Hand-over note after the visit to the sensor-chip plant

The customer grows porous silicon on wafers. Today people do it by hand at open basins of hydrofluoric acid, and the safety officer wants that ended. They need an automatic batch wet station: an operator sets in a cassette at one end, and another collects the same wafers at the far end, etched by current, rinsed and dry. We would build 12 a year.

What it must do:
- Take 25 notched wafers of 200 mm, 0.725 thick, from SEMI cassettes with slots at 6.35 mm. Cassettes stand 900 ±10 mm over the floor.
- Touch wafers at the edge only.
- Etch in 49% acid with isopropyl alcohol at 20 to 25 °C, at up to 80 mA/cm², on either face.
- Empty the rinse tank within 5 s.
- Deliver 60 wafers an hour.

Where it goes:
- Room for 6.6 m length, 2.4 m depth and 2.8 m height, with everything that sticks out. At most 3,200 kg dry.
- Earthquake area: it must keep its place at 0.2 g sideways.
- The site gives 208 V three-phase at 40 A, air at 5.5 bar, nitrogen and pure water at 2.5 bar, cooling water at 10 °C and 10 L/min, carbon dioxide for fires, and exhaust of 4,000 m³/h.

Safety:
- Fumes stay inside, and so does a spill of all stored chemicals plus the bath.
- Staff must be able to reach in from the front, and nothing may move when they do.

Our shop fabricates plastic wet benches. The router and the folding machine take 2.5 m, and we cannot work quartz.

The designer's answer:

**What the brief amounts to**

- A batch is 25 wafers of 53 g: 1.3 kg, or 13 N. The load is small; reach, acid and cleanliness set the sizes.
- A wafer has 314 cm², so 80 mA/cm² is 25 A through each.
- 60 wafers an hour is one batch every 25 minutes.
- Filled, the machine weighs about 2,800 kg; 0.2 g sideways is 5.5 kN.

**Design decisions**

1. **One straight line of six stations.** Loader, jaw cleaner, bath, rinse, dryer and unloader stand in a cabinet 5,000 long and 1,900 deep. From the front come a robot aisle, the wet line and a chemical bay. Two rows of tanks would shorten it, but a second wet zone of 634 mm makes the cabinet 2,534 deep, over the 2,400 allowed.

2. **Wafers travel without their cassette.** A cassette is 233 mm wide and would leave the current a way round the wafers. A comb lifts the batch out by 230 mm instead. Two grooved jaws then hold the edges.

3. **One current through all 25 wafers.** Separate cells in parallel would need 25 × 25 = 625 A. In series, one reversing supply of 30 A and 100 V serves (30/314 = 95 mA/cm²), and reversal treats the other face. The electrodes are bought boron-doped diamond plates.

4. **A sleeve that closes on the rims.** The current must cross the silicon. A PVDF sleeve slides 195 mm over the batch, carrying an inflatable seal that passes 2 mm clear of the wafers and closes at 0.2 bar. The parked sleeve needs room, so the tank's middle lies 91 mm in front of the wafer line. Liquid stands 25 mm over the wafers at the weirs' notches.

5. **Cooling and gas.** The supply can put 3 kW into the acid. A circulation of 20 L/min then warms by 3,000/(0.33 × 4,190) = 2.2 K, and a 3.5 kW exchanger removes the heat. At 30 A, 51 gas-forming faces give 51 × 30/(2 × 96,485) mol/s, about 11 L/min of hydrogen. The estimated 1,600 L/min of air swept under the lid keeps that near 0.7%. A detector in the plenum below trips at 1%.

6. **A dump valve as wide as the time demands.** The rinse tank's floor has a 120 mm bore. With 0.12 m² of surface and 280 mm of head, t = 0.12/(0.6 × 0.0113) × √(2 × 0.28/9.81) = 4.2 s. The plug drops 50 mm, so the gap round it exceeds the bore's area.

7. **Spin drying about the wafers' own axis.** The batch goes in as it hangs. At 1,000 rpm the rim sees 105² × 0.1 = 1,100 m/s², about 110 g, under warm nitrogen. An alcohol-vapour dryer would put hot solvent in a machine that already has a fire risk. A spring-locked retainer holds the batch, and a spring-shot bolt keeps the lid shut until the rotor stands.

8. **Two robots on one track.** Speed doesn't call for two: 3,500 mm at 450 mm/s takes 8 s. But one set of jaws could carry traces of acid to dry wafers, even when it is washed between batches. The wet robot serves everything up to the dryer, and the dry one from there on. The lift of 550 mm brings the batch's lower edge 66 mm over a standing cassette. A 400 W motor (1.27 N m) on a 5 mm screw gives about 1,430 N, against some 300 N to lift.

9. **Jaws in solid PVDF.** Coated quartz is stiffer, but we can't work it, and a pinhole in its coat lets the acid in. Each jaw bears half the batch on a bar 35° below the middle: 6.5/tan 35° = 9.3 N outward at 0.46 m, about 4 N m. The arms are 10 thick and 64 broad at the root, and bend less than 0.2 mm.

10. **Steel carries, plastic keeps the acid in.** The track is 4,520 mm long and needs pads faced in one setting, which a plastic frame wouldn't hold true. So the frame is welded S235 box section, coated. Cladding, deck and plenum are PVC; tanks are 10 mm PVDF. The robots' plates and masts are 6061 aluminium; the dryer's bowl and rotor are 316L.

11. **Air always moves inward.** Six filter units blow 5 × 460 + 720 = 3,020 m³/h down over the wafers. Three ducts draw 4,000, so the enclosure lies below room pressure.

12. **A kerbed tray under the chemicals.** It measures 608 × 2,760 × 80, or 134 L. The units standing in it take roughly a quarter, which leaves 100 L. Two 20 L tanks and the bath, at most 376 × 320 × 270 mm or 32 L, make 72 L. A kerb of 60 would leave about 75 L, and so little for what stands in pump, filter and hoses. A leak of the bath's tank itself falls into the basin below and stands 63 mm deep there, without what the weir channels hold. So that basin's drain rises 66 mm over its floor, which keeps 634 × 800 × 66 mm or 33 L in, and the hatch opens at 80. The leak sensor stops the pump, and the acid is sucked out through the hatch.

13. **Eleven sliding panes, each with a switch.** An open pane drops drive torque and applies the robots' brakes. Locks shut all through a batch would keep staff out between moves, when they need to reach in. The service panels below have switches too, and two screws each, for with magnets alone they would open as fast as a pane. They come off with a tool only, and with the main switch locked off.

**Making 12 a year**

- PVC and PVDF sheet: routed and hot-gas welded, with no moulds. Long walls and floors come in halves for the 2.5 m router; longer pieces, such as the window tracks and the plant's plinth, go on the portal mill.
- Frame: sawn, drilled, welded, then its pads faced, drilled and tapped together.
- Filter housings and electrical cabinets: laser-cut, folded, welded, powder-coated.
- Bars, plugs, bosses: turned from PVDF rod.
- Dryer: cut, rolled, turned, welded, electropolished; the rotor is balanced.
- Robot plates: milled and anodised.

**Bought**

Motors, drives, rails, ball screws, rack, comb slides, actuators, pumps, valves, exchanger, filter units, electrodes, sensors, switches, controls and feet.

**Order of assembly**

1. Weld, machine, coat and level the frame.
2. Line the plenum. The dryer goes in before the back wall and the deck close over it.
3. Lay the deck; fit combs and cassette stages; hang tanks and lids.
4. Fit rack and rails, then both robots.
5. Slide in the chemical plant on its plinth.
6. Fit roof, filter units and electrical cabinets.
7. Close the ends and the front; add the gas line and console.
8. Lay hoses and cables, test earths, close the service panels, cabinets and rear.
9. Teach positions and run on water before acid.

**Check against the brief**

- Wafers and cassettes: met; 25 grooves at 6.35 in every holder, cassettes at 900.
- Edge contact only: missed at the rests and in the rotor. The slots that keep the wafers upright can touch their faces up to 5.5 mm in from the edge. Whether the customer can spare that rim has to be asked.
- 80 mA/cm²: not shown yet; the supply gives 95, less what passes the wafers by. Whether 100 V drives it through 25 wafers is to be tested.
- Either face: met by reversal.
- Acid with alcohol: tanks and sleeve are PVDF; how long the rim seal's FKM lasts in it is to be tested.
- 20 to 25 °C: to be tested; the exchanger has 0.5 kW in hand.
- Dump within 5 s: to be tested; 4.2 s calculated, and up to 0.3 s more while the plug drops.
- 60 wafers an hour: to be tested; bath time governs.
- Dry wafers: to be tested.
- Room: met; 5,931 × 2,119 × 2,540 with console, beacon, gas pipe and switch handle, of 6,600 × 2,400 × 2,800.
- Mass: to be weighed; estimated at 2,700 kg.
- 0.2 g: to be tested. If the two anchor angles at one end take all 5.5 kN lengthways, a thickness of 6 would give 213 MPa against a yield of 235 as an average over their length, and more beside the floor bolt. So they are 10 thick: 213 × 0.6² = 77 MPa. The site's floor bolts, and a shake from front to back, are to be tested too.
- Supply: the drives' 17 A, the bath's 16 and the 24 V supply's 3 share one phase, at most 36 A of 40; the real draw is to be tested.
- Other lines: 3.5 kW warms 10 L/min of cooling water by 5 K. Whether the exchanger reaches 3.5 kW on that flow, and whether air at 5.5 bar and nitrogen and pure water at 2.5 bar suffice, is to be tested.
- Fumes: to be tested; on rated flows the exhaust draws 980 m³/h more than the filter units blow in.
- Spill: to be tested; the tray holds 100 L net against 72 and what stands in pump, filter, hoses and the bath's two weir channels, and the basin under the bath 33 L against 32 and what stands in those channels. How much that is has to be worked out before release, and the basin's drain raised to suit.
- Nothing moves when staff reach in: missed. The panes have no locks, so stopping time must beat a hand. At 1.6 m/s that crosses the 160 mm to the robot in 0.1 s, so each pane needs a lock that opens only when all is still, the rotor too. How a bolt catches panes in two tracks, and what tells it that all is still, has to be worked out. The dryer's rotor has no brake and coasts on, behind its bolted lid. The loader's 3 W notch motor gets its current over the safety relay, since the controller alone might leave it running.

A weak spot I accept: PVDF jaws are softer than quartz.

One that stays open: some current still passes the wafers along the sleeve's gas channel and the bed. Only 5 of the 30 A can be spared for that. The share must be known before release, and the channel made narrower if it is larger.

One I don't accept: the hydrogen detector sits in the plenum, where other air has already thinned the gas. In a third of the exhaust, 22,000 L/min, 11 L/min make 0.05% and never trip it. It must sample the air under the lid, and bear the acid fumes there. How that air is drawn past it, and which detector lasts in it, has to be worked out.

**Next**

1. Work out how the hydrogen is sampled and how the panes lock; the model that follows has neither. Work out, too, how much current passes the wafers by and how much acid stands in the weir channels.
2. Hold its release for all four.
3. Ask the customer about the rim meanwhile; the release waits for the answer too.

design.py (build123d, millimetres) builds the pieces and their assembly, and ends with product, the parts list, where each made piece names the folder of its shop programs. Its other words: bodies: what moves as one, the first standing still; joins: how the copies of a body hold; joints: a tree, each at 0 in the pose drawn; stops: copies that meet at the end of a range; couples: gears, screws, belts and cables; springs: their two ends; cables: drawn only; order: each copy with the way it comes from, and how far; show: about six seconds of the product at work; yearly: how many are made in a year; spec: the ratings, loads, sizes and flows of such a product; drives: what moves each axis; tools: tool points with their payload; harnesses: wires and cables with their ends, holds and runs, cut to length; fills: oil, gas, sand, potting or vacuum in a vessel, not drawn. Part 1 of 11:

FILE: design.py
"""Automatic batch wet station: forms porous silicon on 25 wafers of 200 mm, rinses them and spins them dry."""
import math
from collections import defaultdict
from typing import NamedTuple

from build123d import *


PX, NX, PY, NY, UP, DOWN = (1, 0, 0), (-1, 0, 0), (0, 1, 0), (0, -1, 0), (0, 0, 1), (0, 0, -1)
SIDES = (1, -1)
CUT = Mode.SUBTRACT
STANDING = (Align.CENTER, Align.CENTER, Align.MIN)
CLEARANCE = {2.9: 3.4, 3: 3.4, 4: 4.5, 5: 5.5, 6: 6.6, 8: 9, 10: 11}
COUNTERBORE, SUNK_HEAD = {3: 6.5, 4: 8, 5: 10, 6: 11, 8: 14, 10: 18}, 13.44  # ISO 10642 M6
THREAD_PITCH = {3: 0.5, 4: 0.7, 5: 0.8, 6: 1, 8: 1.25, 10: 1.5, 12: 1.75, 16: 2}
STOP_THREAD, LAMP_THREAD, FLAME_THREAD, SENSOR_THREAD, G_QUARTER = (22, 1.5), (20, 1.5), (30, 1.5), (8, 1), (13.16, 1.337)  # diameter and pitch
SET_SCREW, BUFFER_M, EARTH_M, MOUNT_M, SLING_M, FLAT, LEAD_IN, KEY_ROOM, KEY_PLAY, RELIEF = 5, 6, 6, 8, 8, 1, 0.5, 0.3, 0.04, 3


class Bolts(NamedTuple):
    """A set of like screws: the way their heads face, and the points under their heads."""
    kind: str
    d: float
    length: float
    out: tuple
    seats: list


class Grooves(NamedTuple):
    """A wafer bar's diameter, that of its grooves' root and of the neck where their flanks begin, and their width at the floor and at the mouth."""
    d: float
    root: float
    neck: float
    floor: float
    mouth: float


def span(middle, size):
    return middle - size / 2, middle + size / 2


def mid(ends):
    return (ends[0] + ends[1]) / 2


def grown(ends, by):
    return ends[0] - by, ends[1] + by


def row(middle, pitch, count):
    return [middle + pitch * (k - (count - 1) / 2) for k in range(count)]


def corners(u, v):
    return [(a * u, b * v) for a in SIDES for b in SIDES]


def bolt_circle(diameter, count=4, start=45):
    return [polar(diameter / 2, start + 360 * k / count) for k in range(count)]


# ---------------------------------------------------------------- sizes: cabinet (datum: the floor under the loader's front corner)
LENGTH, DEPTH, HEIGHT, SKIRT = 5000, 1900, 1920, 60
SHEET, WALL, STEEL = 10, 8, 1.5  # PVC panels, inner PVC walls, folded steel
ROUTER_R = 3  # inside corners of routed openings
JOINTS = (735, 1545, 2355, 3530, 4265)  # where the six modules meet
MODULES = list(zip((0, *JOINTS), (*JOINTS, LENGTH)))
SHORT, MEDIUM, LONG = (MODULES[k][1] - MODULES[k][0] for k in (0, 1, 3))
LINE = -785  # middle of the doors and of the line of wafers
LOADER, CLEANER, BATH, RINSE, DRYER, UNLOADER = 400, 1140, 1950, 2735, 3900, 4600  # stations

# frame: box sections 60 x 60, 60 x 40, 100 x 60 and 100 x 80; their walls are 5 where they are tapped M5, and 8 for M8
POST, SLIM, BEAM, BOX_WALL, TAPPED_WALL, HEAVY_WALL = 60, 40, 100, 3, 5, 8
FRONT_X, AISLE_X, MID_X, REAR_X = span(-50, POST), span(-430, POST), span(-1140, POST), span(SHEET + POST / 2 - DEPTH, POST)
CORNER_X, CORNER_Y, END_Y = (-90, -SHEET), (SHEET, SHEET + BEAM), (SHEET, SHEET + POST)
FRONT_Y, INNER_Y, WHOLE_Y = (CORNER_Y[1], LENGTH - CORNER_Y[1]), (END_Y[1], LENGTH - END_Y[1]), (SHEET, LENGTH - SHEET)
BASE_Z, TOP_Z, SILL_RAIL_Z = (SKIRT, SKIRT + BEAM), (HEIGHT - SHEET - POST, HEIGHT - SHEET), (940, 1040)
POST_Z = (BASE_Z[1], TOP_Z[0])
FEET_Y = (160, 800, 1565, 2285, 2495, 3205, 4150, 4840)
BACK_FEET_Y = (160, 1565, 3205, 4840)
FOOT_PLATE, FOOT_PAD, FOOT_H, FOOT_M, ANGLE_T, ANCHOR_T = 12, (45, 80), 35, 16, 6, 10
LIFTING_Y, LIFTING_HOLE = span(LENGTH / 2, 3700), 42  # two lifting bars of 40 pass through all three base beams
BRACKET_Y, ANCHORS_X, ANCHOR_BOLT_Z = 3715, (-575, -345), 82
ANCHOR_BOLTS = Bolts("Cap", 8, 35, NY, [(x, -ANCHOR_T, ANCHOR_BOLT_Z) for x in (-60, 60)])
END_ANCHOR_BOLTS = ANCHOR_BOLTS._replace(seats=[(a + x, y, z) for a in ANCHORS_X for x, y, z in ANCHOR_BOLTS.seats])

# wet zone
DECK_Z, BASIN_Z, KERB = (870, 880), (330, 340), 940
WET_X = (MID_X[1] + WALL, AISLE_X[0] - WALL)
DECK_X = (WET_X[0] - LINE, WET_X[1] - LINE)
DRAIN_D, DRAIN_WALL, DRAIN_X, STANDPIPE = 50, 3, -250, 66  # the bath basin's drain stands so high that a leak of the whole bath stays in, at the sensor
DUCT_D, DUCT_WALL, DUCT_X, DUCT_Z = 200, 4, -1300, 740
BAY_VENT_D, BAY_VENTS_Z = 25, row(1400, 60, 8)  # each riser draws from the chemical bay through these holes
TEST_PORT_Z, SWITCH_PORT_AT = 900, (-53, 0, 24)  # each riser's draught is measured ahead of its damper; the exhaust switch's tube socket
RIB_T, RIB_H, RIB_Y, DECK_SLOT, DECK_SLOT_PITCH, DECK_SLOTS_Y = 15, 150, 247.5, (100, 24), 40, 312
HATCH_W, HATCH_Z, HATCH_RIM, HATCHES_Y = 560, (420, 740), 24, (CLEANER, BATH, RINSE + 100)
HATCH_SCREWS = Bolts("Flanged", 6, 30, PX, [(WALL, y, mid(HATCH_Z)) for y in span(0, HATCH_W + HATCH_RIM)])
DAMPER_Z, DAMPER_BORE, DAMPER_FLAT, DAMPER_KNOB, BLADE_D, BLADE_T, DAMPER_RING = 970, 20, 5, (40, 25), DUCT_D - 10, 4, (17, 2)

# end walls and their doors
PANEL_TOP, PANEL_SPLIT = 1872, 893
OPENING_X, OPENING_Z = span(LINE, 650), (885, 1570)
DOOR_GAP, DOOR_W, DOOR_PANE_T = 2, 322, 6
DOOR_WINDOW = [(27, 940), (223, 940), (223, 1204), (285, 1204), (285, 1521), (27, 1521)]
DOOR_PANE = [(6, 930), (235, 930), (235, 1192), (310, 1192), (310, 1526), (6, 1526)]
ARMATURE_X, ARMATURE_Z, ARMATURE_T = (170, 310), (1527, 1541), 5
PANE_SCREWS = Bolts("Pan", 3, 16, UP, [(x, mid(OPENING_Z), SHEET / 2) for x in (14, 302)])
PULL_AT, PULL_CUT, LOCK_W, LOCK_Z = (270, 1138), (44, 78), 336, 1543
HINGES_Z, HINGE_L, HINGE_W, HINGE_R, HINGE_T, HINGE_HOLE = (954, 1508), 50, 18, 3, 1.5, (9, 17)
DOOR_SWING, SWING_TO_CONSOLE = 165, 110
END_STOP_AT, STOP_WELL, GUARD_D, GUARD_H = (-525, 820), 88, 86, 44
STRIP_X, STRIP_Z, STRIP_BUTTONS, BUTTON_CUT, TRIM = -198, row(1050, 40, 6), 3, 18, 3


def end_screws(*places):
    return Bolts("Button", 5, 20, NY, [(x, 0, z) for x, z in places])


CORNER_SCREWS = end_screws(*[(-20, z) for z in (110, 495, 882, 904, 1220, 1537, 1861)])
AISLE_SCREWS = end_screws(*[(mid(AISLE_X), z) for z in (495, 882, 906, 1220, 1537)])
TOP_SCREWS = end_screws((-448, 1861), (-526, 1861), (-1050, 1861))
LINTEL_SCREWS = end_screws(*[(x, 1585) for x in span(LINE, 540)])
BASE_SCREWS = end_screws(*[(x, 130) for x in span(LINE, 540)])
DECK_SCREW = end_screws((LINE, mid(DECK_Z)))
BACK_SCREWS_Z = (250, 1120, 1800)
BACK_SCREWS = end_screws(*[(mid(x), z) for x in (MID_X, REAR_X) for z in BACK_SCREWS_Z])
HINGE_SCREWS = Bolts("Pan", 3, 8, PY, [(HINGE_HOLE[0], HINGE_T - HINGE_R, s * HINGE_HOLE[1]) for s in SIDES])
JAMB_SCREWS = Bolts("Pan", 3, 8, NY, [(x, -HINGE_T, z + s * HINGE_HOLE[1])
                                      for x in grown(OPENING_X, HINGE_HOLE[0] - DOOR_GAP / 2) for z in HINGES_Z for s in SIDES])
LOCK_SCREWS = Bolts("Cap", 5, 16, DOWN, [(x, 30, OPENING_Z[1] - 10) for x in span(LINE, 280)])

# window side
FACE, MULLION_W = 20, 46
MULLIONS = (JOINTS[0], *JOINTS[2:])
SILL_Z, HEAD_Z, HEADER_Z = (1000, 1046), (1635, 1690), (1690, 1845)
HEADER_JOINTS = (FRONT_Y[0], JOINTS[2], JOINTS[3], FRONT_Y[1])
BAYS = list(zip((FRONT_Y[0], *(y + MULLION_W / 2 for y in MULLIONS)), (*(y - MULLION_W / 2 for y in MULLIONS), FRONT_Y[1])))
PANE_T, GROOVE_W, GROOVE_DEEP, TRACKS_X = 5, 5.5, 8, (-5.75, -14.25)
PANE_H, PANE_PULL_Z, PANE_KNOB_Z = 603, 290, 552
PANE_MAGNET, PANE_MAGNET_AT = (3, 70, 16), (68, 580)
PANES = {"End pane": 315, "Bath pane": 540, "Rinse pane": 580, "Dryer pane": 360}
SERVICE_JOINTS = (FRONT_Y[0], 735, 1275, 1815, 2355, 2942.5, 3530, 4265, FRONT_Y[1])
SERVICE_TOP, SEAM = 984, 3
SERVICE_Y = [mid(ends) for ends in zip(SERVICE_JOINTS, SERVICE_JOINTS[1:])]
LEDGE, MAGNET_Z, PANEL_SWITCH_THREAD, PANEL_SWITCH_TAIL = (20, 10, 3), SERVICE_TOP - 22, (12, 1), 14
SERVICE_SCREWS = Bolts("Pan", 3, 16, PX, [(WALL, y, MAGNET_Z) for y in span(0, 400)])  # so that a service panel comes off with a tool only
DISPLAYS_Y, DISPLAY_Z, DISPLAY_WINDOW, BEZEL = (1100, 1760, 2160, 2800, 3890), 1767, (140, 80), (310, 140)
DISPLAY_BUTTONS = [(112, z) for z in (-14, 14)]
FRONT_STOP_AT = (60, 1486)
BEACON_ARM, LAMP_ARM = (185, 170, (30, 154)), (96, 190, (30, 69))  # reach, width, screws of the corner brackets
BEACON_AT, LAMP_AT, BEACON_D = (105, 85), (54, 80), 148

# roof
HOUSING_X, HOUSING_H, HOUSING_EDGE = (-1109, -250), 550, 40
HOOK_W, HOOK_L, HOOK_ROOM, KEEPER_W, HOUSING_FIXING = 60, 20, 2, 50, 100  # the housings' rear hooks, and their distance from its ends
FILTER_W, FILTER_LONG, FILTER_RIM, FILTER_H, FAN_UNIT_H = 575, 875, 20, 70, 300
FAN_PANEL, FAN_PANEL_BACK, FAN_PANEL_Z, FAN_DIAL = (265, 100), 186, 160, (span(52, 58), span(0, 20))
FAN_KNOB_Y, FAN_STEM_D = -85, 6
AIR_INLET_L, FAN_PLUGS_Y, HOUSING_EARTH_AT = 440, (40, 80), (-10, 330)  # the last two from the middle of the fan's panel
FAN_STEMS = [(0, y, 0) for y in (FAN_KNOB_Y, *span(mid(FAN_DIAL[0]), 74))]  # the knob's spindle and the meter's studs
CABINET_X, CABINET_H = (STEEL - DEPTH, -1111), 520
CABINETS = POWER, SERVOS, CONTROL = 0, 4, 5  # the modules on which they stand
TRUNK_X, TRUNK_H, TRUNK_WALL = (-1195, -1115), 100, 2
DRIVER_HOLE = 10  # lets a screwdriver through the trunk's top
TRUNK_HOLE, LEAD_HOLE, STOP_HOLE, LOOM_HOLE = 50, 16, 25, 100  # holes for cables
FAN_LEAD_X, FAN_LEADS_Y = -1040, [y[1] - FAN_PANEL_BACK + FAN_PLUGS_Y[1] for y in MODULES]  # where each fan's cable leaves the trunk for its housing
FIRE_BOX, KEY_BOX = ((-1740, -1330), 110, (48, 460)), ((-1260, -1150), 60, (40, 160))  # along x, depth, over the roof
BOX_LEADS, KNOCKOUT = [(-1450, 0, 200), (mid(KEY_BOX[0]), 0, mid(KEY_BOX[2]) + 25)], 30  # each box's cable enters its back
FIRE_BOX_SCREWS = Bolts("Pan", 4, 8, PY, [(x, STEEL, FIRE_BOX[2][1] - 40) for x in grown(FIRE_BOX[0], -40)])
KEY_BOX_SCREWS = Bolts("Pan", 4, 8, PY, [(x, STEEL, mid(KEY_BOX[2])) for x in grown(KEY_BOX[0], -20)])
GAS_D, GAS_OFF, GAS_Z, GAS_X, GAS_ENTRY, GAS_TOP, GAS_UNION_Z = 16, 30, 1952, (-1690, -135), 4700, 2340, 1846
GAS_CLAMPS, GAS_WALL = ((-1090, GAS_Z), (GAS_X[0], 1630)), 1.5
GAS_FOOT = GAS_UNION_Z + 15 - (GAS_X[1] - GAS_X[0])  # the drop is as long as the run across the end
NOZZLE_M, NOZZLE_REACH, GAS_RUN_Z = 6, FRONT_X[0] - GAS_X[1], 1810
BAY_GAS_X, BAY_NOZZLE_Y = GAS_X[0] + 70, 950

# ---------------------------------------------------------------- sizes: console (datum: the floor under the middle of its face)
CONSOLE_AT, CONSOLE_W, CONSOLE_D, CONSOLE_Z, CONSOLE_SPLIT = (-1280, -267.5, 0), 535, 600, (70, 1740), 430
CONSOLE_Y, CONSOLE_IN = span(0, CONSOLE_W), (SHEET - CONSOLE_D, -SHEET)
CONSOLE_FEET = [(x, y) for x in grown(CONSOLE_IN, -40) for y in span(0, 440)]
SCREEN_Y, SCREEN_Z, SCREEN_BACK, SCREEN_GLASS = span(0, 315), (1338, 1588), 25, (304, 228)
KEYPAD_AT, STROBE_AT, ALARM_AT, CONSOLE_STOP_AT = (0, 1673), (168, 1672), (180, 1200), (82, 1182)
RUN_STRIP_Y, RUN_STRIP_Z, RUN_BUTTONS_Y = (-228, 30), 1206, row(-99, 30, 8)
PORT_COVERS = [(y, 1154) for y in (-130, -104)]
TRAY_Y, TRAY_Z, TRAY_PIVOT, TRAY_T, TRAY_SWING, POINTER_Y = span(0, 405), (922, 1129), (-19, 1113), 20, 105, 148
PIVOT_BARREL, PIVOT_PIN, KNURL = 12, 8, 0.08
KEYBOARD_Z, KEYBOARD_LEAD_Z, KEYBOARD_SLOT_Z = 1036, 1076, (1025, 1090)  # its lead leaves near the pivot, through a slot in the well
WELL_Y, WELL_Z, WELL_BACK = span(7, 270), (535, 753), 50
KEY_PANEL_Y, KEY_PANEL_Z, KEY_PANEL_T = span(7, 220), (560, 729), 3
KEYS_Y, KEYS_Z, KEY_EYE, RING_R = row(7, 39.5, 5), 687, (5, 24), 8
TOGGLES = [*((y, 648) for y in KEYS_Y), (KEYS_Y[0], 591)]
SOCKET_AT, FLAP_H, FLAP_PIN_X, FLAP_HINGES_Y = (KEYS_Y[1], 593), 208, 4, span(7, 196)
FLAP_X, STRIKE_T = (HINGE_R - HINGE_T - PANE_T, HINGE_R - HINGE_T), 1
SCREEN_SCREWS = Bolts("Pan", 4, 12, NX, [(-SCREEN_BACK - 3, y, z) for y in grown(SCREEN_Y, 14) for z in grown(SCREEN_Z, 14)])
KEY_PANEL_SCREWS = Bolts("Pan", 3, 16, NX, [(-WELL_BACK - KEY_PANEL_T, y, z) for y in grown(WELL_Y, 5) for z in grown(KEY_PANEL_Z, 5)])
SOCKET_SCREWS = Bolts("Pan", 3, 6, NX, [(-WELL_BACK - KEY_PANEL_T - 3, SOCKET_AT[0], z) for z in span(SOCKET_AT[1], 46)])
ALARM_SCREWS = Bolts("Button", 5, 20, NX, [(-SHEET, y, z + s * 35) for y, z in (STROBE_AT, ALARM_AT) for s in SIDES])
LATCH_SCREWS = Bolts("Pan", 3, 8, DOWN, [(-20, y, WELL_Z[1] - 2) for y in span(mid(WELL_Y), 28)])
FLAP_SCREWS = Bolts("Pan", 3, 6, NY, [(HINGE_HOLE[0], -HINGE_R, s * HINGE_HOLE[1]) for s in SIDES])
SILL_HINGE_SCREWS = Bolts("Pan", 3, 8, UP, [(FLAP_PIN_X - HINGE_HOLE[0], y + s * HINGE_HOLE[1], WELL_Z[0] + HINGE_T) for y in FLAP_HINGES_Y for s in SIDES])
CONSOLE_BACK_SCREWS = Bolts("Button", 5, 20, NX, [(-CONSOLE_D, y, z) for y in grown(CONSOLE_Y, -SHEET / 2) for z in (400, 1400)])
CONSOLE_TIES = Bolts("Button", 5, 20, NY, [(-CONSOLE_D / 2, CONSOLE_Y[1] - SHEET, z) for z in (300, 1500)])

# ---------------------------------------------------------------- sizes: wafers and their holders (datum: the middle of the batch)
WAFER_D, WAFER_T, WAFERS, PITCH = 200, 0.725, 25, 6.35  # SEMI wafer 200 and its cassette pitch
JAW_GROOVES, RETAINER_GROOVES, REST_GROOVES = Grooves(18, 10, 10, 1, 5.6), Grooves(20, 12, 12, 1, 5.6), Grooves(26, 12, 23, 0.8, 3.8)
ROTOR_GROOVES = REST_GROOVES._replace(root=17, floor=0.85)  # the core bears the bar's own pull at speed; the slots have room for the coating
BAR_CIRCLE, JAW_CIRCLE = (WAFER_D + REST_GROOVES.root) / 2, (WAFER_D + JAW_GROOVES.root) / 2
BAR_END, BAR_SPIGOT, BAR_PLAY = 12, 11.96, 0.3
REST_BARS, ROTOR_BARS = ([polar((WAFER_D + bar.root) / 2, -90 + s * 25) for s in SIDES] for bar in (REST_GROOVES, ROTOR_GROOVES))
REST_SPAN, CHEEK_T, CHEEK_W, CHEEK_Z = 164, 8, 116, (-145, -83)
CASSETTE_L, CASSETTE_FOOT, CASSETTE_DROP, H_BAR = 203.2, 148, 115, 24
STAGE_Z, DIP_Z, CARRY_Z = 900, 735, 1285  # under a cassette; the batch's middle in a tank, and on its way
LOAD_Z = STAGE_Z + CASSETTE_DROP

# loader and unloader (datum: the floor under the batch)
COMB_LIFT, COMB_BASE_T, COMB_WINDOW, COMB_POST, COMB_POST_SUNK = 230, 12, (186, 120), 40, 4
COMB_Z = (LOAD_Z + CHEEK_Z[0] - COMB_BASE_T, LOAD_Z + CHEEK_Z[0])
UPRIGHT_X, SLIDE_X, SLIDE_Z, SLIDER_Z, SLIDER_L = (107, 107 + POST), (60, 95), (513, 845), 570, 54
COMB_ARM_Z = span(SLIDER_Z, 20)
ROLLER_D, ROLLER_JOURNAL, ROLLER_PROUD, WHEEL_D, WHEEL_SQUEEZE, NOTCH_PLATE_X = 4, 2.9, 0.15, 30, 0.15, (10, 16)
ROLLER_Z = ROLLER_PROUD - (WAFER_D + ROLLER_D) / 2  # it carries and turns each wafer until the notch lets it down on the bars
WHEEL_Z = LOAD_Z + ROLLER_Z + WHEEL_SQUEEZE - (ROLLER_D + WHEEL_D) / 2
CASSETTE_SENSOR_AT, SENSOR_L, SENSOR_NOSE, COMB_LEADS_AT = (0, 68), 40, STAGE_Z - DECK_Z[1] - 1, [(37, 0), (37, 25)]
STAGE, NEST_PLAY, NEST_H, NEST_LEAN, NEST_SLOPE, SIDE_GUIDE_L, END_GUIDE_GAP = (290, 250), 0.3, 20, 5, 15, 120, 80
KEY_POST_X, KEY_POST_W = (-114, -94), 30
STAGE_SCREWS = Bolts("Cap", 5, 25, UP, [(x, 0, STAGE_Z - 5) for x in span(0, 250)])
SLIDE_SCREWS = Bolts("Cap", 5, 16, NX, [(SLIDE_X[1] - 5, y, z) for y in (-15, 15) for z in (640, 790)])
SLIDER_SCREWS = Bolts("Cap", 5, 25, NX, [(SLIDE_X[0] - 12, y, SLIDER_Z + z) for y, z in corners(14, 18)])
POST_FOOT_SCREW = Bolts("Cap", 8, 35, DOWN, [(0, 0, COMB_ARM_Z[0])])
NOTCH_MOTOR_SCREWS = Bolts("Pan", 3, 8, NX, [(NOTCH_PLATE_X[0] + 2, y, WHEEL_Z) for y in (-8.5, 8.5)])
COUNTER_SCREWS = Bolts("Cap", 5, 25, DOWN, [(x, 25, COMB_Z[0]) for x in (-60, 60)])

# tanks (datum: the floor under their middle)
TANK_X, TANK_Y, TANK_Z = span(0, 396), span(0, 440), (DIP_Z + CHEEK_Z[0], 905)
TANK_IN, TANK_FLOOR_Z, TANK_FLANGE = grown(TANK_X, -SHEET), (TANK_Z[0] - SHEET, TANK_Z[0]), 20
WEIR_Y, WEIR_Z, WEIR_NOTCH, CHANNEL_Y = 165, 868, 8, 190
TUBE_D, TUBE_WALL, TUBE_BEND, TUBE_FOOT, STUB_D, STUB_WALL = 12.7, 1.6, 30, 550, 19.05, 1.6
SPRAY_HOLES, SPARGER_HOLES = (1.5, 200, row(0, 30, 7)), (3, 135, row(15, 25, 7))  # diameter, angle about the tube, places
SPRAY_AT, SPRAY_Z, SPARGER_AT, SPARGER_Z = (-150, CHANNEL_Y), 888, (-120, 100), 630
BLOW_AT, BLOW_Z, BLOW_HOLES = (SPRAY_AT[0], WEIR_Y), 895, (1.5, 225, row(0, 25, 9))
BATH_SPARGER_AT, BATH_DRAIN_Y, PROBE_M = (SPARGER_AT[0], 140), 105, 16
RETURN_STUBS, DRAIN_STUB, GUTTER_D, RINSE_PROBE_AT = [(0, s * CHANNEL_Y) for s in SIDES], (0, -BATH_DRAIN_Y), 25, (-150, 60, TANK_FLOOR_Z[0])
SHOULDER_D, SHOULDER_SUNK = 8, 3
TANK_SCREWS = Bolts("Shoulder", 6, 22, UP, [(0, s * 231, DECK_Z[1] + SHEET) for s in SIDES])
SWEEP_NOTCH, FUME_SLOT_L, FUME_SLOTS_X, FUME_SLOT_Z = (300, 10), 100, row(0, 120, 3), (853, 867)  # air is drawn in under the shut lid, and out below the deck
DUMP_D, DUMP_STROKE, PLUG_D, PLUG_T, PLUG_M, PLUG_NOSE = 120, 50, 138, 15, 10, 119.6
DUMP_RING, DUMP_CORD, DUMP_GROOVE, DUMP_GROOVE_Z = 115, 3, 4, 5
DUMP_CYLINDER_Z, DUMP_FOOT_T, DUMP_GRIP, DUMP_POSTS = (412, 507), 20, 5, [(0, s * 105) for s in SIDES]
DUMP_POST_SCREWS = Bolts("PVDF", 10, 25, DOWN, [(x, y, DUMP_CYLINDER_Z[0] - DUMP_GRIP) for x, y in DUMP_POSTS])

# the bath's electrodes (datum: the inside of an end wall, on the batch's axis)
HOLDER_D, HOLDER_SPIGOT, HOLDER_T, DRY_ROOM_D, DRY_ROOM_BACK = 240, 228, 35, 185, 29
RING_THREAD, RING_T, RING_BORE, ELECTRODE_T = (212, 2), 10, 184, 5
ELECTRODE_BACK, ELECTRODE_SEAL, ELECTRODE_CORD, ELECTRODE_GROOVE = RING_T + ELECTRODE_T, 186, 3, 2.4
CONTACT_D, CONTACT_T, GLAND_THREAD, GLAND_AT = 184, 3, (12, 1.5), (25, 0, -HOLDER_D / 2)

# the bath's cell, shut (datum: the middle of the batch)
BATH_SHIFT, CELL_PLAY = 91, 0.2  # the bath's middle lies before the batch, to make room for the parked sleeve
CELL_BACK = TANK_IN[0] + BATH_SHIFT
SLEEVE_D, SLEEVE_WALL, SLEEVE_L, SLEEVE_STROKE, SLEEVE_FOOT, SLEEVE_SLOT, VENT_D = 225, 10.8, 180, 195, -88, 122, 3  # pipe ISO 10931
SLEEVE_BORE, CUSHION_T, CUSHION_X, GAS_CHANNEL = 209, 2.5, (-88, 83), ((-81, 78), 8)
STUD_D, CUSHION_STUDS, CUSHION_STEM, STEM_L = 6, [(x, angle) for x in (-45, 45) for angle in (-20, 200)], (70, 135), 14  # along the sleeve, and about it from +y
SLEEVE_X = (CELL_BACK + CELL_PLAY, CELL_BACK + CELL_PLAY + SLEEVE_L)
BED_X, BED_W, BED_Z, CRADLE_D = (SLEEVE_X[0], 250), 142, (CHEEK_Z[0] - 2, -84.5), WAFER_D + 0.6
GALLERY_D, GALLERY_Z, JET_D, FEED_STUB, FEED_RISE = 16, -120, 1.5, (-BATH_SHIFT, 0), 10
ROD_D, ROD_M, ROD_REACH, ROD_ANGLE, ROD_END, ROD_CORD, ROD_GROOVE = 20, 12, 150, -42, -370, 2.5, (24, 3.3)
ROD_AT, LUG_X, LUG_W = polar(ROD_REACH, ROD_ANGLE), (SLEEVE_X[1] - 25, SLEEVE_X[1]), 28
BOSS_X, BOSS_SPIGOT, BOSS_THREAD = (CELL_BACK - 60, CELL_BACK), 32, (30, 1.5)
ROD_SEALS_X = grown(BOSS_X, -10)
NOSE_THREAD, NOSE_L, PISTON_THREAD, PISTON_TIP, PISTON_NUT, CYLINDER_PORTS = (22, 1.5), 22, (10, 1.25), 50, (28, 33), (-8.5, -55.5 - SLEEVE_STROKE)  # ISO 6432, bore 25
LANTERN_D, LANTERN_BORE, LANTERN_X = 40, 25, (ROD_END - PISTON_NUT[1], BOSS_X[0] + 20)

# lids (datum: the middle of the hinge line)
LID_T, LID_BAR, LID_JOURNAL, LID_X, LID_W, LID_BLOCK_Y, LID_SWING = 8, 20, 16, (-15, 444), 460, (245, 275), 90
LID_HINGE, LID_SWITCH_X = (-236, 0, TANK_Z[1] + LID_T + LID_BAR / 2), -278
LID_FOOT, LID_SHOULDER, LID_SQUARE = DECK_Z[1] - LID_HINGE[2], LID_BLOCK_Y[0] - 0.3, 10.95  # ISO 5211 square 11
LID_SCREWS = Bolts("PVDF", 10, 25, DOWN, [(0, y, -LID_BAR / 2 - LID_T) for y in span(0, 260)])
LID_BLOCK_SCREWS = Bolts("Flanged", 6, 30, UP, [(x, y, LID_FOOT + 15) for x, y in corners(45, mid(LID_BLOCK_Y))])
LID_DRIVE_SCREWS = Bolts("Flanged", 6, 30, NY, [(x, LID_BLOCK_Y[0] + 8, z) for x, z in bolt_circle(50)])  # ISO 5211 F05
LID_LOCK_X, LID_LOCK_W, LID_LOCK_SPIGOT = (LID_X[1] + 6, LID_X[1] + 96), 32, 30  # the dryer's lid only
BOLT_W, BOLT_Z, BOLT_STROKE, BOLT_RAMP = 20, (-LID_BAR / 2, 2), 30, (18, 5)
LID_LOCK_SCREWS = Bolts("Flanged", 6, 30, UP, [(LID_LOCK_X[0] + 20, y, LID_FOOT + 15) for y in span(0, 52)])

# dryer (datum: the middle of the batch)
BOWL_R, BOWL_T, BOWL_X, RIM_T, RIM_OPENING = 190, 3, (-168, 174), 4, (316, 330)
GASKET_T, GASKET_PRESSED, GASKET_W, GASKET_BACK = 8, 5.7, 7, 5  # soft silicone foam, which the shut lid presses by 29%
BOWL_TOP = TANK_Z[1] - DIP_Z - GASKET_PRESSED - RIM_T
DRYER_X, MOUNT_H, DRYER_BASE_T = span(0, 360), 30, 15
DRYER_BASE_Z = (BASE_Z[1] + MOUNT_H - DIP_Z, BASE_Z[1] + MOUNT_H + DRYER_BASE_T - DIP_Z)
DRYER_MOUNTS, DRYER_DRAIN_X = [(x, y) for x in (-270, 140) for y in (-170, 170)], 60
DISC_D, DISC_GAP, DISC_T, BUSH_L = 250, 222, 12, 8
BALANCE_AT = [polar(86, angle) for angle in row(-90, 55, 3)]
BALANCE_D = 62  # these holes balance the rotor in both planes, with its retainer shut
SPINDLE_NOSE, SPINDLE_D, SPINDLE_BEARINGS, SPINDLE_END = -DISC_GAP / 2 - DISC_T, 40, (-184, -282), -347
B6208, B6002 = (40, 80, 18, 52.8), (15, 32, 9, 20.4)  # bore, outside, width, inner ring
SEAT_FIT, JOURNAL_FIT = 0.02, 0.01  # bearing seats N7, and k5 on the spindle; the spindle's bearings have clearance C3
BALL_BEAD, SLIDING_FIT, PRELOAD_ROOM, PILOT_D, PILOT_L = 5, 0.03, 3, 30, 3
HOUSING_D, HOUSING_SPIGOT, SPIN_MOTOR_SPIGOT, BUSH_SEAT, SPINDLE_BORE, SPINDLE_THREAD = 100, 90, 70, 16, 16, (SPINDLE_D, 1.5)
HOUSING_END, HOUSING_FLANGE = SPINDLE_BEARINGS[1] - B6208[2], 17
PULLEYS, PULLEY_L, BELT_AT, BELT_W = (100, 50), 35, 20, 20
SPIN_MOTOR_Z, BELT_TAKE_UP = -329, 4  # for a belt of 900; the motor slides so far each way
CAP_X = (HOUSING_END - PULLEY_L - 25, HOUSING_END - PULLEY_L)
BELT_GUARD_X, BELT_GUARD_W, BELT_GUARD_TOP, BELT_GUARD_T = (-342, -275), 144, 72, 2
RETAINER_PARK, RETAINER_SPAN, CRANK_T, CRANK_W, RETAINER_SHAFT_D = 38.5, 200, 10, 22, 12
RETAINER_SWING = 180 - RETAINER_PARK
ROTOR_SCREWS = Bolts("Countersunk", 6, 25, PX, [(SPINDLE_NOSE + DISC_T, y, z) for y, z in bolt_circle(56, start=RETAINER_PARK + 45)])
SPINDLE_SCREWS = Bolts("Cap", 8, 25, NX, [(DRYER_X[0] - HOUSING_FLANGE, y, z) for y, z in bolt_circle(126)])
SPIN_MOTOR_SCREWS = Bolts("Cap", 6, 25, NX, [(HOUSING_END, y, SPIN_MOTOR_Z + z) for y, z in bolt_circle(90)])
BELT_GUARD_SCREWS = [Bolts("Cap", 5, 16, (0, s, 0), [(HOUSING_END + SHEET / 2, s * (BELT_GUARD_W + BELT_GUARD_T) / 2, -100)]) for s in SIDES]
VANE_CIRCLE, VANE_HOLES = 58, 12
VANE_SCREWS = Bolts("Cap", 5, 16, NX, [(CAP_X[0] - 6, y, z) for y, z in bolt_circle(VANE_CIRCLE, 3, 90)])
LOCK_PIN_X, LOCK_PIN_D, LOCK_STROKE, UNION_X, UNION_D = CAP_X[0] - 23, 6, 4, (CAP_X[0] - 107, CAP_X[0] - 62), 40
UNION_SCREW = Bolts("Tapping", 2.9, 6.5, NX, [(BELT_GUARD_X[0] - BELT_GUARD_T / 2 - STEEL, 0, -72)])

# ---------------------------------------------------------------- sizes: track and robots (datum: x and z of the cabinet, y of the robot)
RAIL_W, RAIL_H, RAIL_WAIST, RAIL_SINK = 28, 26, 20.5, 12  # profile rail 30
RAIL_PITCH = 80  # for the light load every third or fourth hole has a screw; the capped holes between them are left out
GUIDE_H, GUIDE_W, GUIDE_L, GUIDE_HOLES = 45, 60, 97.4, corners(20, 20)
TRACK_BEAMS_Z = ((BASE_Z[1], BASE_Z[1] + BEAM), (DECK_Z[0] - BEAM, DECK_Z[0]))
STRUTS_Y = (300, JOINTS[1], JOINTS[2], 3910, 4720)
PAD_X, TRACK_Z, TRACK_L = AISLE_X[1] + 12, (200, 825), 4520
RACK_X, RACK_Y, RACK_Z, PINION_D = (-375, -355), (400, 4800), (235, 255), 60
PINION_AT, PINION_SCREW, COUPLING_SCREWS = (135, RACK_Z[1] + PINION_D / 2), 22, ((14, 6), (12 - 2 * FLAT, 30))
COLUMN_X, COLUMN_W, COLUMN_Z = (PAD_X + GUIDE_H, PAD_X + GUIDE_H + 15), 360, (168, 1045)
PINION_GUARD_X, PINION_GUARD_W, PINION_GUARD_Z, PINION_ROOM = (RACK_X[0] - 6, COLUMN_X[0]), 84, (RACK_Z[1] + 4, 335), PINION_D + 8
TRAVEL_GUIDES = [(0, TRACK_Z[0]), (-90, TRACK_Z[1]), (90, TRACK_Z[1])]
OVERRUN, LIFT_OVERRUN, LIFT = 10, 5, CARRY_Z - DIP_Z
DOGS, DOG_L, BUFFER, BUFFER_X = {"wet": (-45, 450), "dry": (65, 550)}, 42, 20, -370
LIFT_RAIL_Z, LIFT_GUIDES_Z = (265, COLUMN_Z[1]), (880, 980)
SADDLE_X, SADDLE_W, SADDLE_Z = (COLUMN_X[1] + GUIDE_H, COLUMN_X[1] + GUIDE_H + 15), 120, (840, 1020)
MAST, MAST_TOP = 80, 1620
MAST_X, COLUMN_FRONT, COLUMN_CAP_T = (SADDLE_X[1], SADDLE_X[1] + MAST), -180, 12
SCREW_AT, SCREW_Z, NUT_Z, LIFT_MOTOR_Z, SUPPORT_Z, SHELF_T = (-288, -135), (405, COLUMN_Z[1]), 975, 308, 385, 15
COUPLING_Z, COUPLING_L, SHELF_Y, SHELF_HEEL = LIFT_MOTOR_Z + 17, 36, (-178, -80), 21
MOTOR_SPIGOT, SUPPORT_SPIGOT, JAW_MOTOR_SPIGOT, MAST_WALL = 50, 40, 22, 4
LOW_BUFFER_AT, HIGH_BUFFER_AT = (SCREW_AT[0], -92), (mid(SADDLE_X), 52)
JAW_Y, JAW_DROP, JAW_OPEN, JAW_SHAFT_D = 40, 400, 3.5, 25
JAW_Z = CARRY_Z + JAW_DROP
JAW_JOURNAL, JAW_BUSH_D, JAW_BUSH_FLANGE = 20, 23, (30, 1.5)
JAW_SPRING_ARM, JAW_SPRING_D, JAW_SPRING_WIRE = 26, 10, 1.25
JAW_SPRING_L = 2 * JAW_Y - SET_SCREW
HEAD_X, HEAD_W, HEAD_PLATE_Z = (-430, -180), 180, (MAST_TOP + 12, 1772)
REAR_PLATE_X, GEAR_PLATE_X = (HEAD_X[0], HEAD_X[0] + 15), (-270, -255)
MODULE, GEAR_TEETH, PINION_TEETH, GEAR_W, GEAR_L, GEAR_SCREW = 2, 40, 18, 12, 28, 21
GEAR_BOSS, BACKLASH, PINION_BORE, PINION_KEY = 2, 0.15, 8, 3
JAW_MOTOR_Z = JAW_Z + MODULE * (GEAR_TEETH + PINION_TEETH) / 2
ARM_SPAN, ARM_T, ARM_W, HUB_T, ARM_HOLES = 166, 10, 36, 12, (-32, -112)
ARM_SHOULDER, ARM_WAIST = 14, -185
ARMS_X = (LINE - ARM_SPAN / 2 - ARM_T / 2, LINE + ARM_SPAN / 2 + ARM_T / 2)
HUBS_X = [x + (ARM_T + HUB_T) / 2 for x in ARMS_X]
JAW_BARS = [(y - JAW_Y, z - JAW_DROP) for y, z in (polar(JAW_CIRCLE + 0.1, 20), polar(JAW_CIRCLE, -35))]
ARM_TIP = (JAW_BARS[1][0], JAW_BARS[1][1] + LIFT_OVERRUN)  # so it clears the dryer's parked retainer even on the lift's buffer


def rail_screws(length):
    pitch = RAIL_PITCH * (4 if length == TRACK_L else 3)
    return Bolts("Cap", 8, 25, UP, [(x, 0, RAIL_H - RAIL_SINK) for x in row(0, pitch, math.ceil(length / pitch))])


RACK_SCREWS = Bolts("Cap", 6, 25, PX, [(RACK_X[1] - 7, y, mid(RACK_Z)) for y in row(mid(RACK_Y), 470, 10)])
COLUMN_SCREWS = Bolts("Cap", 8, 16, PX, [(COLUMN_X[0] + 6.5, y + a, z + b) for y, z in TRAVEL_GUIDES for a, b in GUIDE_HOLES])
SADDLE_SCREWS = Bolts("Cap", 8, 16, PX, [(SADDLE_X[0] + 6.5, a, z + b) for z in LIFT_GUIDES_Z for a, b in GUIDE_HOLES])
LIFT_RAIL_SCREWS = Bolts("Cap", 8, 25, PX, [(COLUMN_X[1] + z, 0, mid(LIFT_RAIL_Z) + x) for x, _, z in rail_screws(LIFT_RAIL_Z[1] - LIFT_RAIL_Z[0]).seats])
TRAVEL_MOTOR_SCREWS = Bolts("Cap", 5, 16, PX, [(COLUMN_X[1] + 6, PINION_AT[0] + y, PINION_AT[1] + z) for y, z in bolt_circle(70)])
PINION_GUARD_SCREWS = Bolts("Cap", 5, 25, PX, [(COLUMN_X[1], y, PINION_GUARD_Z[1] - 9) for y in span(PINION_AT[0], 60)])
DOG_SCREWS = Bolts("Cap", 5, 25, NX, [(-15, y, 0) for y in (-8, 8)])
SHELF_SCREWS = Bolts("Cap", 6, 25, NX, [(COLUMN_X[0] + 7, y, z + SHELF_T / 2) for z in (LIFT_MOTOR_Z, SUPPORT_Z) for y in (-171, -92)])
LIFT_MOTOR_SCREWS = Bolts("Cap", 5, 25, DOWN, [(SCREW_AT[0] + x, SCREW_AT[1] + y, LIFT_MOTOR_Z - 8) for x, y in bolt_circle(70)])
SUPPORT_SCREWS = Bolts("Cap", 5, 25, DOWN, [(SCREW_AT[0] + x, SCREW_AT[1] + y, SUPPORT_Z - 15) for x, y in bolt_circle(50)])
NUT_SCREWS = Bolts("Cap", 6, 25, DOWN, [(SCREW_AT[0] + x, SCREW_AT[1] + y, NUT_Z - 10) for x, y in bolt_circle(47)])
COLUMN_CAP_SCREWS = Bolts("Cap", 8, 35, UP, [(mid(COLUMN_X), y, COLUMN_Z[1] + COLUMN_CAP_T) for y in (-110, *row(HIGH_BUFFER_AT[1], 24, 3))])
COLUMN_COVER_SCREWS = [Bolts("Pan", 4, 8, (0, s, 0), [(mid(COLUMN_X), s * (COLUMN_W / 2 + STEEL), z) for z in (450, 980)]) for s in SIDES]
HEAD_PLATE_SCREWS = Bolts("Cap", 6, 25, DOWN, [(mid(x), y, MAST_TOP) for x in (REAR_PLATE_X, GEAR_PLATE_X) for y in (-75, 75)])
JAW_MOTOR_SCREWS = Bolts("Pan", 3, 16, PX, [(GEAR_PLATE_X[1] - 4, JAW_Y + y, JAW_MOTOR_Z + z) for y, z in bolt_circle(28)])
SPRING_POST = Bolts("Cap", SET_SCREW, 25, UP, [(GEAR_PLATE_X[1] + GEAR_SCREW, 0, JAW_JOURNAL / 2 - FLAT + 25)])  # a gear's set screw, on which the spring hooks
HEAD_COVER_SCREWS = Bolts("Pan", 4, 8, UP, [(mid(x), 0, HEAD_PLATE_Z[1] + STEEL) for x in (REAR_PLATE_X, GEAR_PLATE_X)])
ARM_SCREWS = Bolts("Shoulder", 6, 22, NX, [(-HUB_T / 2 - ARM_T, 0, z) for z in ARM_HOLES])

# ---------------------------------------------------------------- sizes: chemical plant (datum: the middle of each unit's foot)
PLINTH_X, PLINTH_Y, PLINTH_Z = (-1800, MID_X[0] - 2), (715, 3495), (BASE_Z[1] + SHEET, BASE_Z[1] + SHEET + 25)
KERB_H = 80  # the tray holds 134 L: both buffer tanks and the bath, beside the units that stand in it
PARTITIONS_Y, BAY_FLAME_AT, HOSE_WINDOW = (JOINTS[0] - POST / 2, JOINTS[3] + POST / 2 - WALL), (-1500, 1300), ((-1312, -1228), (328, 422))
UNIT_FOOT, FEED_D, DOSE_D, AIR_D, BUFFER_TANK_D = 10, 19.05, 6.35, 6, 280  # PFA tube 3/4 and 1/4 inch
UPPER_LINES, LOWER_LINES, LID_AIR_AT = (CHANNEL_Y, 470), (260, 420), (span(LID_HINGE[0], 44), 353)  # holes in plenum walls and decks


class PlantUnit(NamedTuple):
    """Where its copies stand, its foot, the holes in it, its ports, which face up (tube, x, y, z), and the height at which it stands."""
    places: list
    foot: tuple
    holes: list
    ports: list
    floor: float = PLINTH_Z[1]

    @property
    def screws(self):
        return Bolts("Cap", 6, 25, UP, [(x, y, UNIT_FOOT) for x, y in self.holes])


BLOCK_VALVES, MANIFOLD_VALVES, REGULATOR_Y, HEATER_AT = row(0, 55, 6), row(-55, 50, 6), 135, (-10, 95, DRYER_BASE_Z[1])

UNITS = {
    "Buffer tank": PlantUnit([(-1640, 1220)], (), [], [(TUBE_D, 0, 60, 440), (DOSE_D, 60, -40, 440), (TUBE_D, -60, 20, 440)]),
    "Solvent tank": PlantUnit([(-1640, 880)], (), [], [(TUBE_D, -45, 60, 440), (DOSE_D, 75, 0, 440), (DOSE_D, 45, 60, 440), (TUBE_D, -75, 0, 440)]),
    "Metering pump": PlantUnit([(-1400, 800), (-1400, 1440)], (150, 90), [(-65, 0), (65, 0)], [(DOSE_D, -25, 0, 190), (DOSE_D, 25, 0, 190)]),
    "Bellows pump": PlantUnit([(-1660, 1950)], (210, 340), corners(92, 150),
                         [(FEED_D, 55, -25, 200), (FEED_D, 55, 25, 200), (FEED_D, -55, 0, 200), (DOSE_D, 0, -35, 200), (DOSE_D, 0, 0, 200), (TUBE_D, 0, 35, 200)]),
    "Acid filter": PlantUnit([(-1705, 1600)], (150, 170), [(0, -74), (0, 74)], [(FEED_D, 0, 35, 430), (FEED_D, 35, 0, 430), (TUBE_D, 0, -35, 430)]),
    "Bath cooler": PlantUnit([(-1420, 1950)], (190, 150), [(-85, 0), (85, 0)],
                             [(FEED_D, 0, -150, 180), *[(TUBE_D if y else FEED_D, 0, y, 180) for y in row(0, 40, 3)], *[(TUBE_D, 0, y, 180) for y in span(0, 440)]]),
    "Valve block": PlantUnit([(-1550, 1570)], (110, 380), [(0, -180), (0, 180)],
                             [(FEED_D if (x, y) == (38, BLOCK_VALVES[3]) else TUBE_D, x, y, 90) for x in (38, -38) for y in BLOCK_VALVES]),
    "Valve manifold": PlantUnit([(-1400, 2735), (-1520, 2760)], (70, 460), [(0, -220), (0, 220)],
                                [*[(TUBE_D, 22, y, 90) for y in MANIFOLD_VALVES], (FEED_D, 0, 185, 90)]),
    "Air terminal": PlantUnit([(-1690, 2380)], (110, 400), [(0, -190), (0, 190)], [*[(AIR_D, 40, y, 70) for y in row(26, 18, 16)], (TUBE_D, 0, -140, 250)]),
    "Gas heater": PlantUnit([(LINE + HEATER_AT[0], DRYER + HEATER_AT[1])], (260, 90), [(-120, 0), (120, 0)], [(TUBE_D, -80, 0, 115), (TUBE_D, 80, 0, 115)],
                            DIP_Z + HEATER_AT[2]),
}
ON_PLINTH = {name: unit for name, unit in UNITS.items() if unit.floor == PLINTH_Z[1]}
SERVICES = ("air", "cooling feed", "cooling return", "alcohol", "acid", "nitrogen", "filter vent", "water", "bath drain", "tray drain")  # from the rear to the front
SERVICES_AT, SERVICES_X, SERVICE_BLOCK_T, G_HALF = (-1490, 3230, PLINTH_Z[1]), row(0, 45, len(SERVICES)), 30, (20.96, 1.814)
SERVICES_Z, COLLAR_AT, COLLAR_D = 90, (SERVICES_AT[0], 3390), 160
TANK_SWITCH_AT, TANK_LUG_AT = (-50, -55, 432), (10, -78, 422)
SERVICE_BLOCK_SCREWS = Bolts("Cap", 6, 25, UP, [(x, 0, UNIT_FOOT) for x in span(0, 490)])
LEVEL_SENSOR_AT, LEAK_SENSOR_AT, FLAME_SENSOR_AT = (-80, CHANNEL_Y, TANK_FLOOR_Z[0]), (-1330, 1620, PLINTH_Z[1]), (1750, 1500)
DRYER_GAS_AT, IONISER_L, PURGE_X, PURGE_M = (140, 100), 90, -186, 5
BASIN_SENSOR_AT, HYDROGEN_SENSOR_AT = (-200, 150, BASIN_Z[1]), (-170, 820)

# ---------------------------------------------------------------- sizes: electrics (datum: the foot of a mounting plate's face)
PLATE_X, PLATE_W, PLATE_H, PLATE_T, PLATE_FOOT, PLATE_SLOT, PLATE_SLOT_Z = -1560, 640, 490, 5, 320, (480, 40), 48
DIN_L, DIN_H, DIN_RAILS, STEPPERS_X = 600, 7.5, (130, 350), span(0, 525)  # top-hat rail 35 x 7.5
DIN_DEVICES = {"Main breaker": (53, 85, 68), "Contactor": (55, 114, 130), "Branch breaker": (36, 85, 68),
               "Small breaker": (36, 85, 68), "Control supply": (85, 125, 128), "Terminal row": (452, 84, 62), "Stepper driver": (70, 100, 75),
               "Controller": (420, 100, 70), "Safety relay": (45, 100, 115), "Board carrier": (116, 75, 13)}
POLE_PITCH, SHOULDER, RAIL_TERMINALS, RAIL_TERMINAL_W = 18, 0.7, 85, 5.2  # DIN 43880 modules; a shoulder's share of a case's depth
TIERS = ((42, 38), (32, 50), (22, 62))  # half the height, and the depth, of each of a terminal block's three levels
POWER_ROW = ["Main breaker", "Control supply", "Contactor", "Contactor", *["Branch breaker"] * 2, *["Small breaker"] * 2, "Contactor"]
CONTROL_ROW = ["Controller", "Safety relay", "Board carrier"]
SAFE_INPUT_X, SAFE_INPUT = -200, (20, 115)  # the controller's isolating module; its terminals keep 50 from all others
INLET_AT, INLET_D, INLET_BACK, INLET_FLANGE, INLET_POLES, HANDLE_HOLE = (-1740, 330), 40, 32, (64, 8), bolt_circle(18), 22.5
INLET_SCREWS = Bolts("Pan", 4, 8, DOWN, [(x, y, -STEEL) for x, y in corners(24, 24)])
ISOLATOR_AT, ISOLATOR_BOX = (150, 1500), (110, 160, 95)
LOW_VENT, HIGH_VENTS, CABINET_FAN_AT, CABINET_FAN_CUT = (-180, 110), [(y, CABINET_H - 70) for y in span(0, 360)], (-170, 130), 177
BOARD, BOARD_T, BOARD_Z = (112, 72), 1.6, 21  # the interlock board
INTERLOCKS = ("leak", "flame 1", "flame 2", "bath level", "hydrogen", "exhaust")
TERMINAL_PITCH, TERMINALS_Y, SENSOR_TERMINALS_X = 3.5, 30, row(0, 17, len(INTERLOCKS))
SUPPLY_TERMINAL_X, STATUS_TERMINAL_X, LOOP_TERMINAL_X = 44, 0, -44
EXHAUST_SWITCH_AT, FRAME_EARTH_AT, DRYER_EARTH_AT = (-310, 780), (MID_X[0], 560, mid(TOP_Z)), (-235, 110, DRYER_BASE_Z[1])
TANK_BOND_AT, DRYER_BOND_AT, EARTH_FLANGE = (REAR_X[1], JOINTS[0], 700), (mid(MID_X), JOINTS[4] - POST / 2, 300), 4  # studs on the frame
CABINET_EARTH_AT = (REAR_X[1] + 30, PLATE_W / 2 + 16, STEEL)  # beside the way on which the plate slides in
DRIVE_Z, DRIVE_SIZES = 360, {"Servo drive": (60, 168, 170), "Spin drive": (70, 168, 180), "Bath supply": (180, 240, 130)}
DRIVE_ROW = [*[("Servo drive", x) for x in row(-195, 80, 2)], ("Spin drive", -35), ("Bath supply", 170)]
DRIVE_SCREWS = Bolts("Pan", 4, 8, UP, [(x, z, 3) for name, x in DRIVE_ROW for z in span(DRIVE_Z, DRIVE_SIZES[name][1] - 12)])
DIN_SCREWS = Bolts("Pan", 4, 8, UP, [(x, 0, 1) for x in span(0, DIN_L - 20)])
COMPUTER_X, COMPUTER_W, COMPUTER_H = (-480, -130), 180, 380

# ---------------------------------------------------------------- sizes: what carries and holds the wiring
LOOM_X, LOOM_CHANNEL, LOOM_LIP, FLOOR_CHANNEL_Z, LIGHT_Y, LIGHT_Z = span(-1560, 100), 100, 50, (82, 122), (200, LENGTH - 200), 1830
LOOM_Z, LOOM_L = (TOP_Z[0] - LOOM_CHANNEL, TOP_Z[0]), LENGTH / 2 - WHOLE_Y[0]
WIRING_DUCT, WIRING_DUCT_WALL, FINGER_PITCH, FINGER_W, WIRING_DUCTS_Z = (600, 40, 80), 2, 25, 6, (219, 455)
WIRING_DUCT_SCREWS = Bolts("Pan", 4, 8, UP, [(x, 0, WIRING_DUCT_WALL) for x in span(0, 575)])
TIE_MOUNT, TIE_TUNNEL = (22, 14, 8), (6, (2, 5))  # along its cable, across it, and high; for ties up to 4.8 wide
CABLE_GLAND_THREAD, CABLE_GLAND_BORE, CABLE_GLAND_H, CABLE_GLAND_STUB = (25, 1.5), 11, 28, 8
LARGE, SMALL = "Cable gland", "Electrode gland"  # for a bundle of 9 to 12, and for one cable or tube of 4.5 to 6
GLAND_THREADS, GLAND_GRIPS = {LARGE: CABLE_GLAND_THREAD, SMALL: GLAND_THREAD}, {LARGE: 19, SMALL: 12}
WALL_GLANDS = {"lamps": (LARGE, 115, 1780), "guards": (LARGE, 115, 1680), "lock": (SMALL, 160, 1620)}  # each with its y and z
PLENUM_GLANDS = {BATH: {"signals": (LARGE, 250, 560), "electrodes": (LARGE, 300, 560), 0: (SMALL, 270, 790), 1: (SMALL, 300, 790)},
                 RINSE: {"signals": (LARGE, 140, 560), **{k: (SMALL, 0, z) for k, z in enumerate(grown(DUMP_CYLINDER_Z, -8.2))}}}
SEAL_TUBE_AT = (345, 600)
BOX_GLANDS, LAMP_LEAD_AT, CONSOLE_LEADS_AT, CONSOLE_HOLE = (LARGE, SMALL), (80, 1885), {"signals": (-1420, 1650), "power": (-1500, 1650)}, 40
AISLE_HOLE, MAST_LEAD_AT, MAST_LEAD_SLOT, MAST_LEAD_CORNER, HEAD_LEAD_X = ((-260, -96), (3565, 3695)), (-215, 1095), (20, 70), 9, -210
CHAIN_X, CHAIN_Y, CHAIN_Z, CHAIN_D, CHAIN_WALL, CHAIN_BRACKET_T = -112, 3630, (183, 400), 36, 5, 3
CHAIN_ENDS, CHAIN_END, CHAIN_BEND, CHAIN_PARTING = {"wet": 3350, "dry": 4436}, 150, -244, 215  # the fixed ends; from the robot, the moving end and the bend
CHAIN_TONGUE, CHAIN_TIE, CHAIN_BRIDGE = 50, 42, (12, 9)  # each end bracket, and its bridge for the tie
CHAIN_SCREWS = Bolts("Pan", 4, 8, UP, [(x, 11, CHAIN_WALL - CHAIN_D / 2) for x in span(0, 16)])
CHAIN_FLOOR_SCREWS = CHAIN_SCREWS._replace(length=12)
PLUG_BASES, PLUG_BASE_H = {"power": 0.35, "encoder": 0.65}, 9  # of a servo motor: each by its share of the length
ROUND_SOCKETS = {"M8": (8, 8), "M12": (12, 10), "fitting": (12, 14)}  # thread or body, and how far it stands proud
FLAT_SOCKETS = {"RJ45": (14, 13.5), "USB-A": (13, 6), "HDMI": (15, 6), "C13": (25, 17.5), "JST XH 3": (10, 6), "pluggable 5.08 2": (11, 9),
                "pluggable 5.08 3": (16, 9), "pluggable 5.08 6": (31, 9), "pluggable 3.81 4": (16, 8), "pluggable 3.81 5": (20, 8), "pluggable 3.81 8": (32, 8)}


class Socket(NamedTuple):
    """What a bought unit takes, where on its face, the way out of it, and the way and pitch in which its poles stand."""
    by: str
    at: tuple
    out: tuple
    row: tuple = ()
    pitch: float = 0
    flush: bool = False

    @property
    def mouth(self):
        return Vector(self.at) + Vector(self.out) * (0 if self.flush else ROUND_SOCKETS.get(self.by.split()[0], (0, 0))[1])
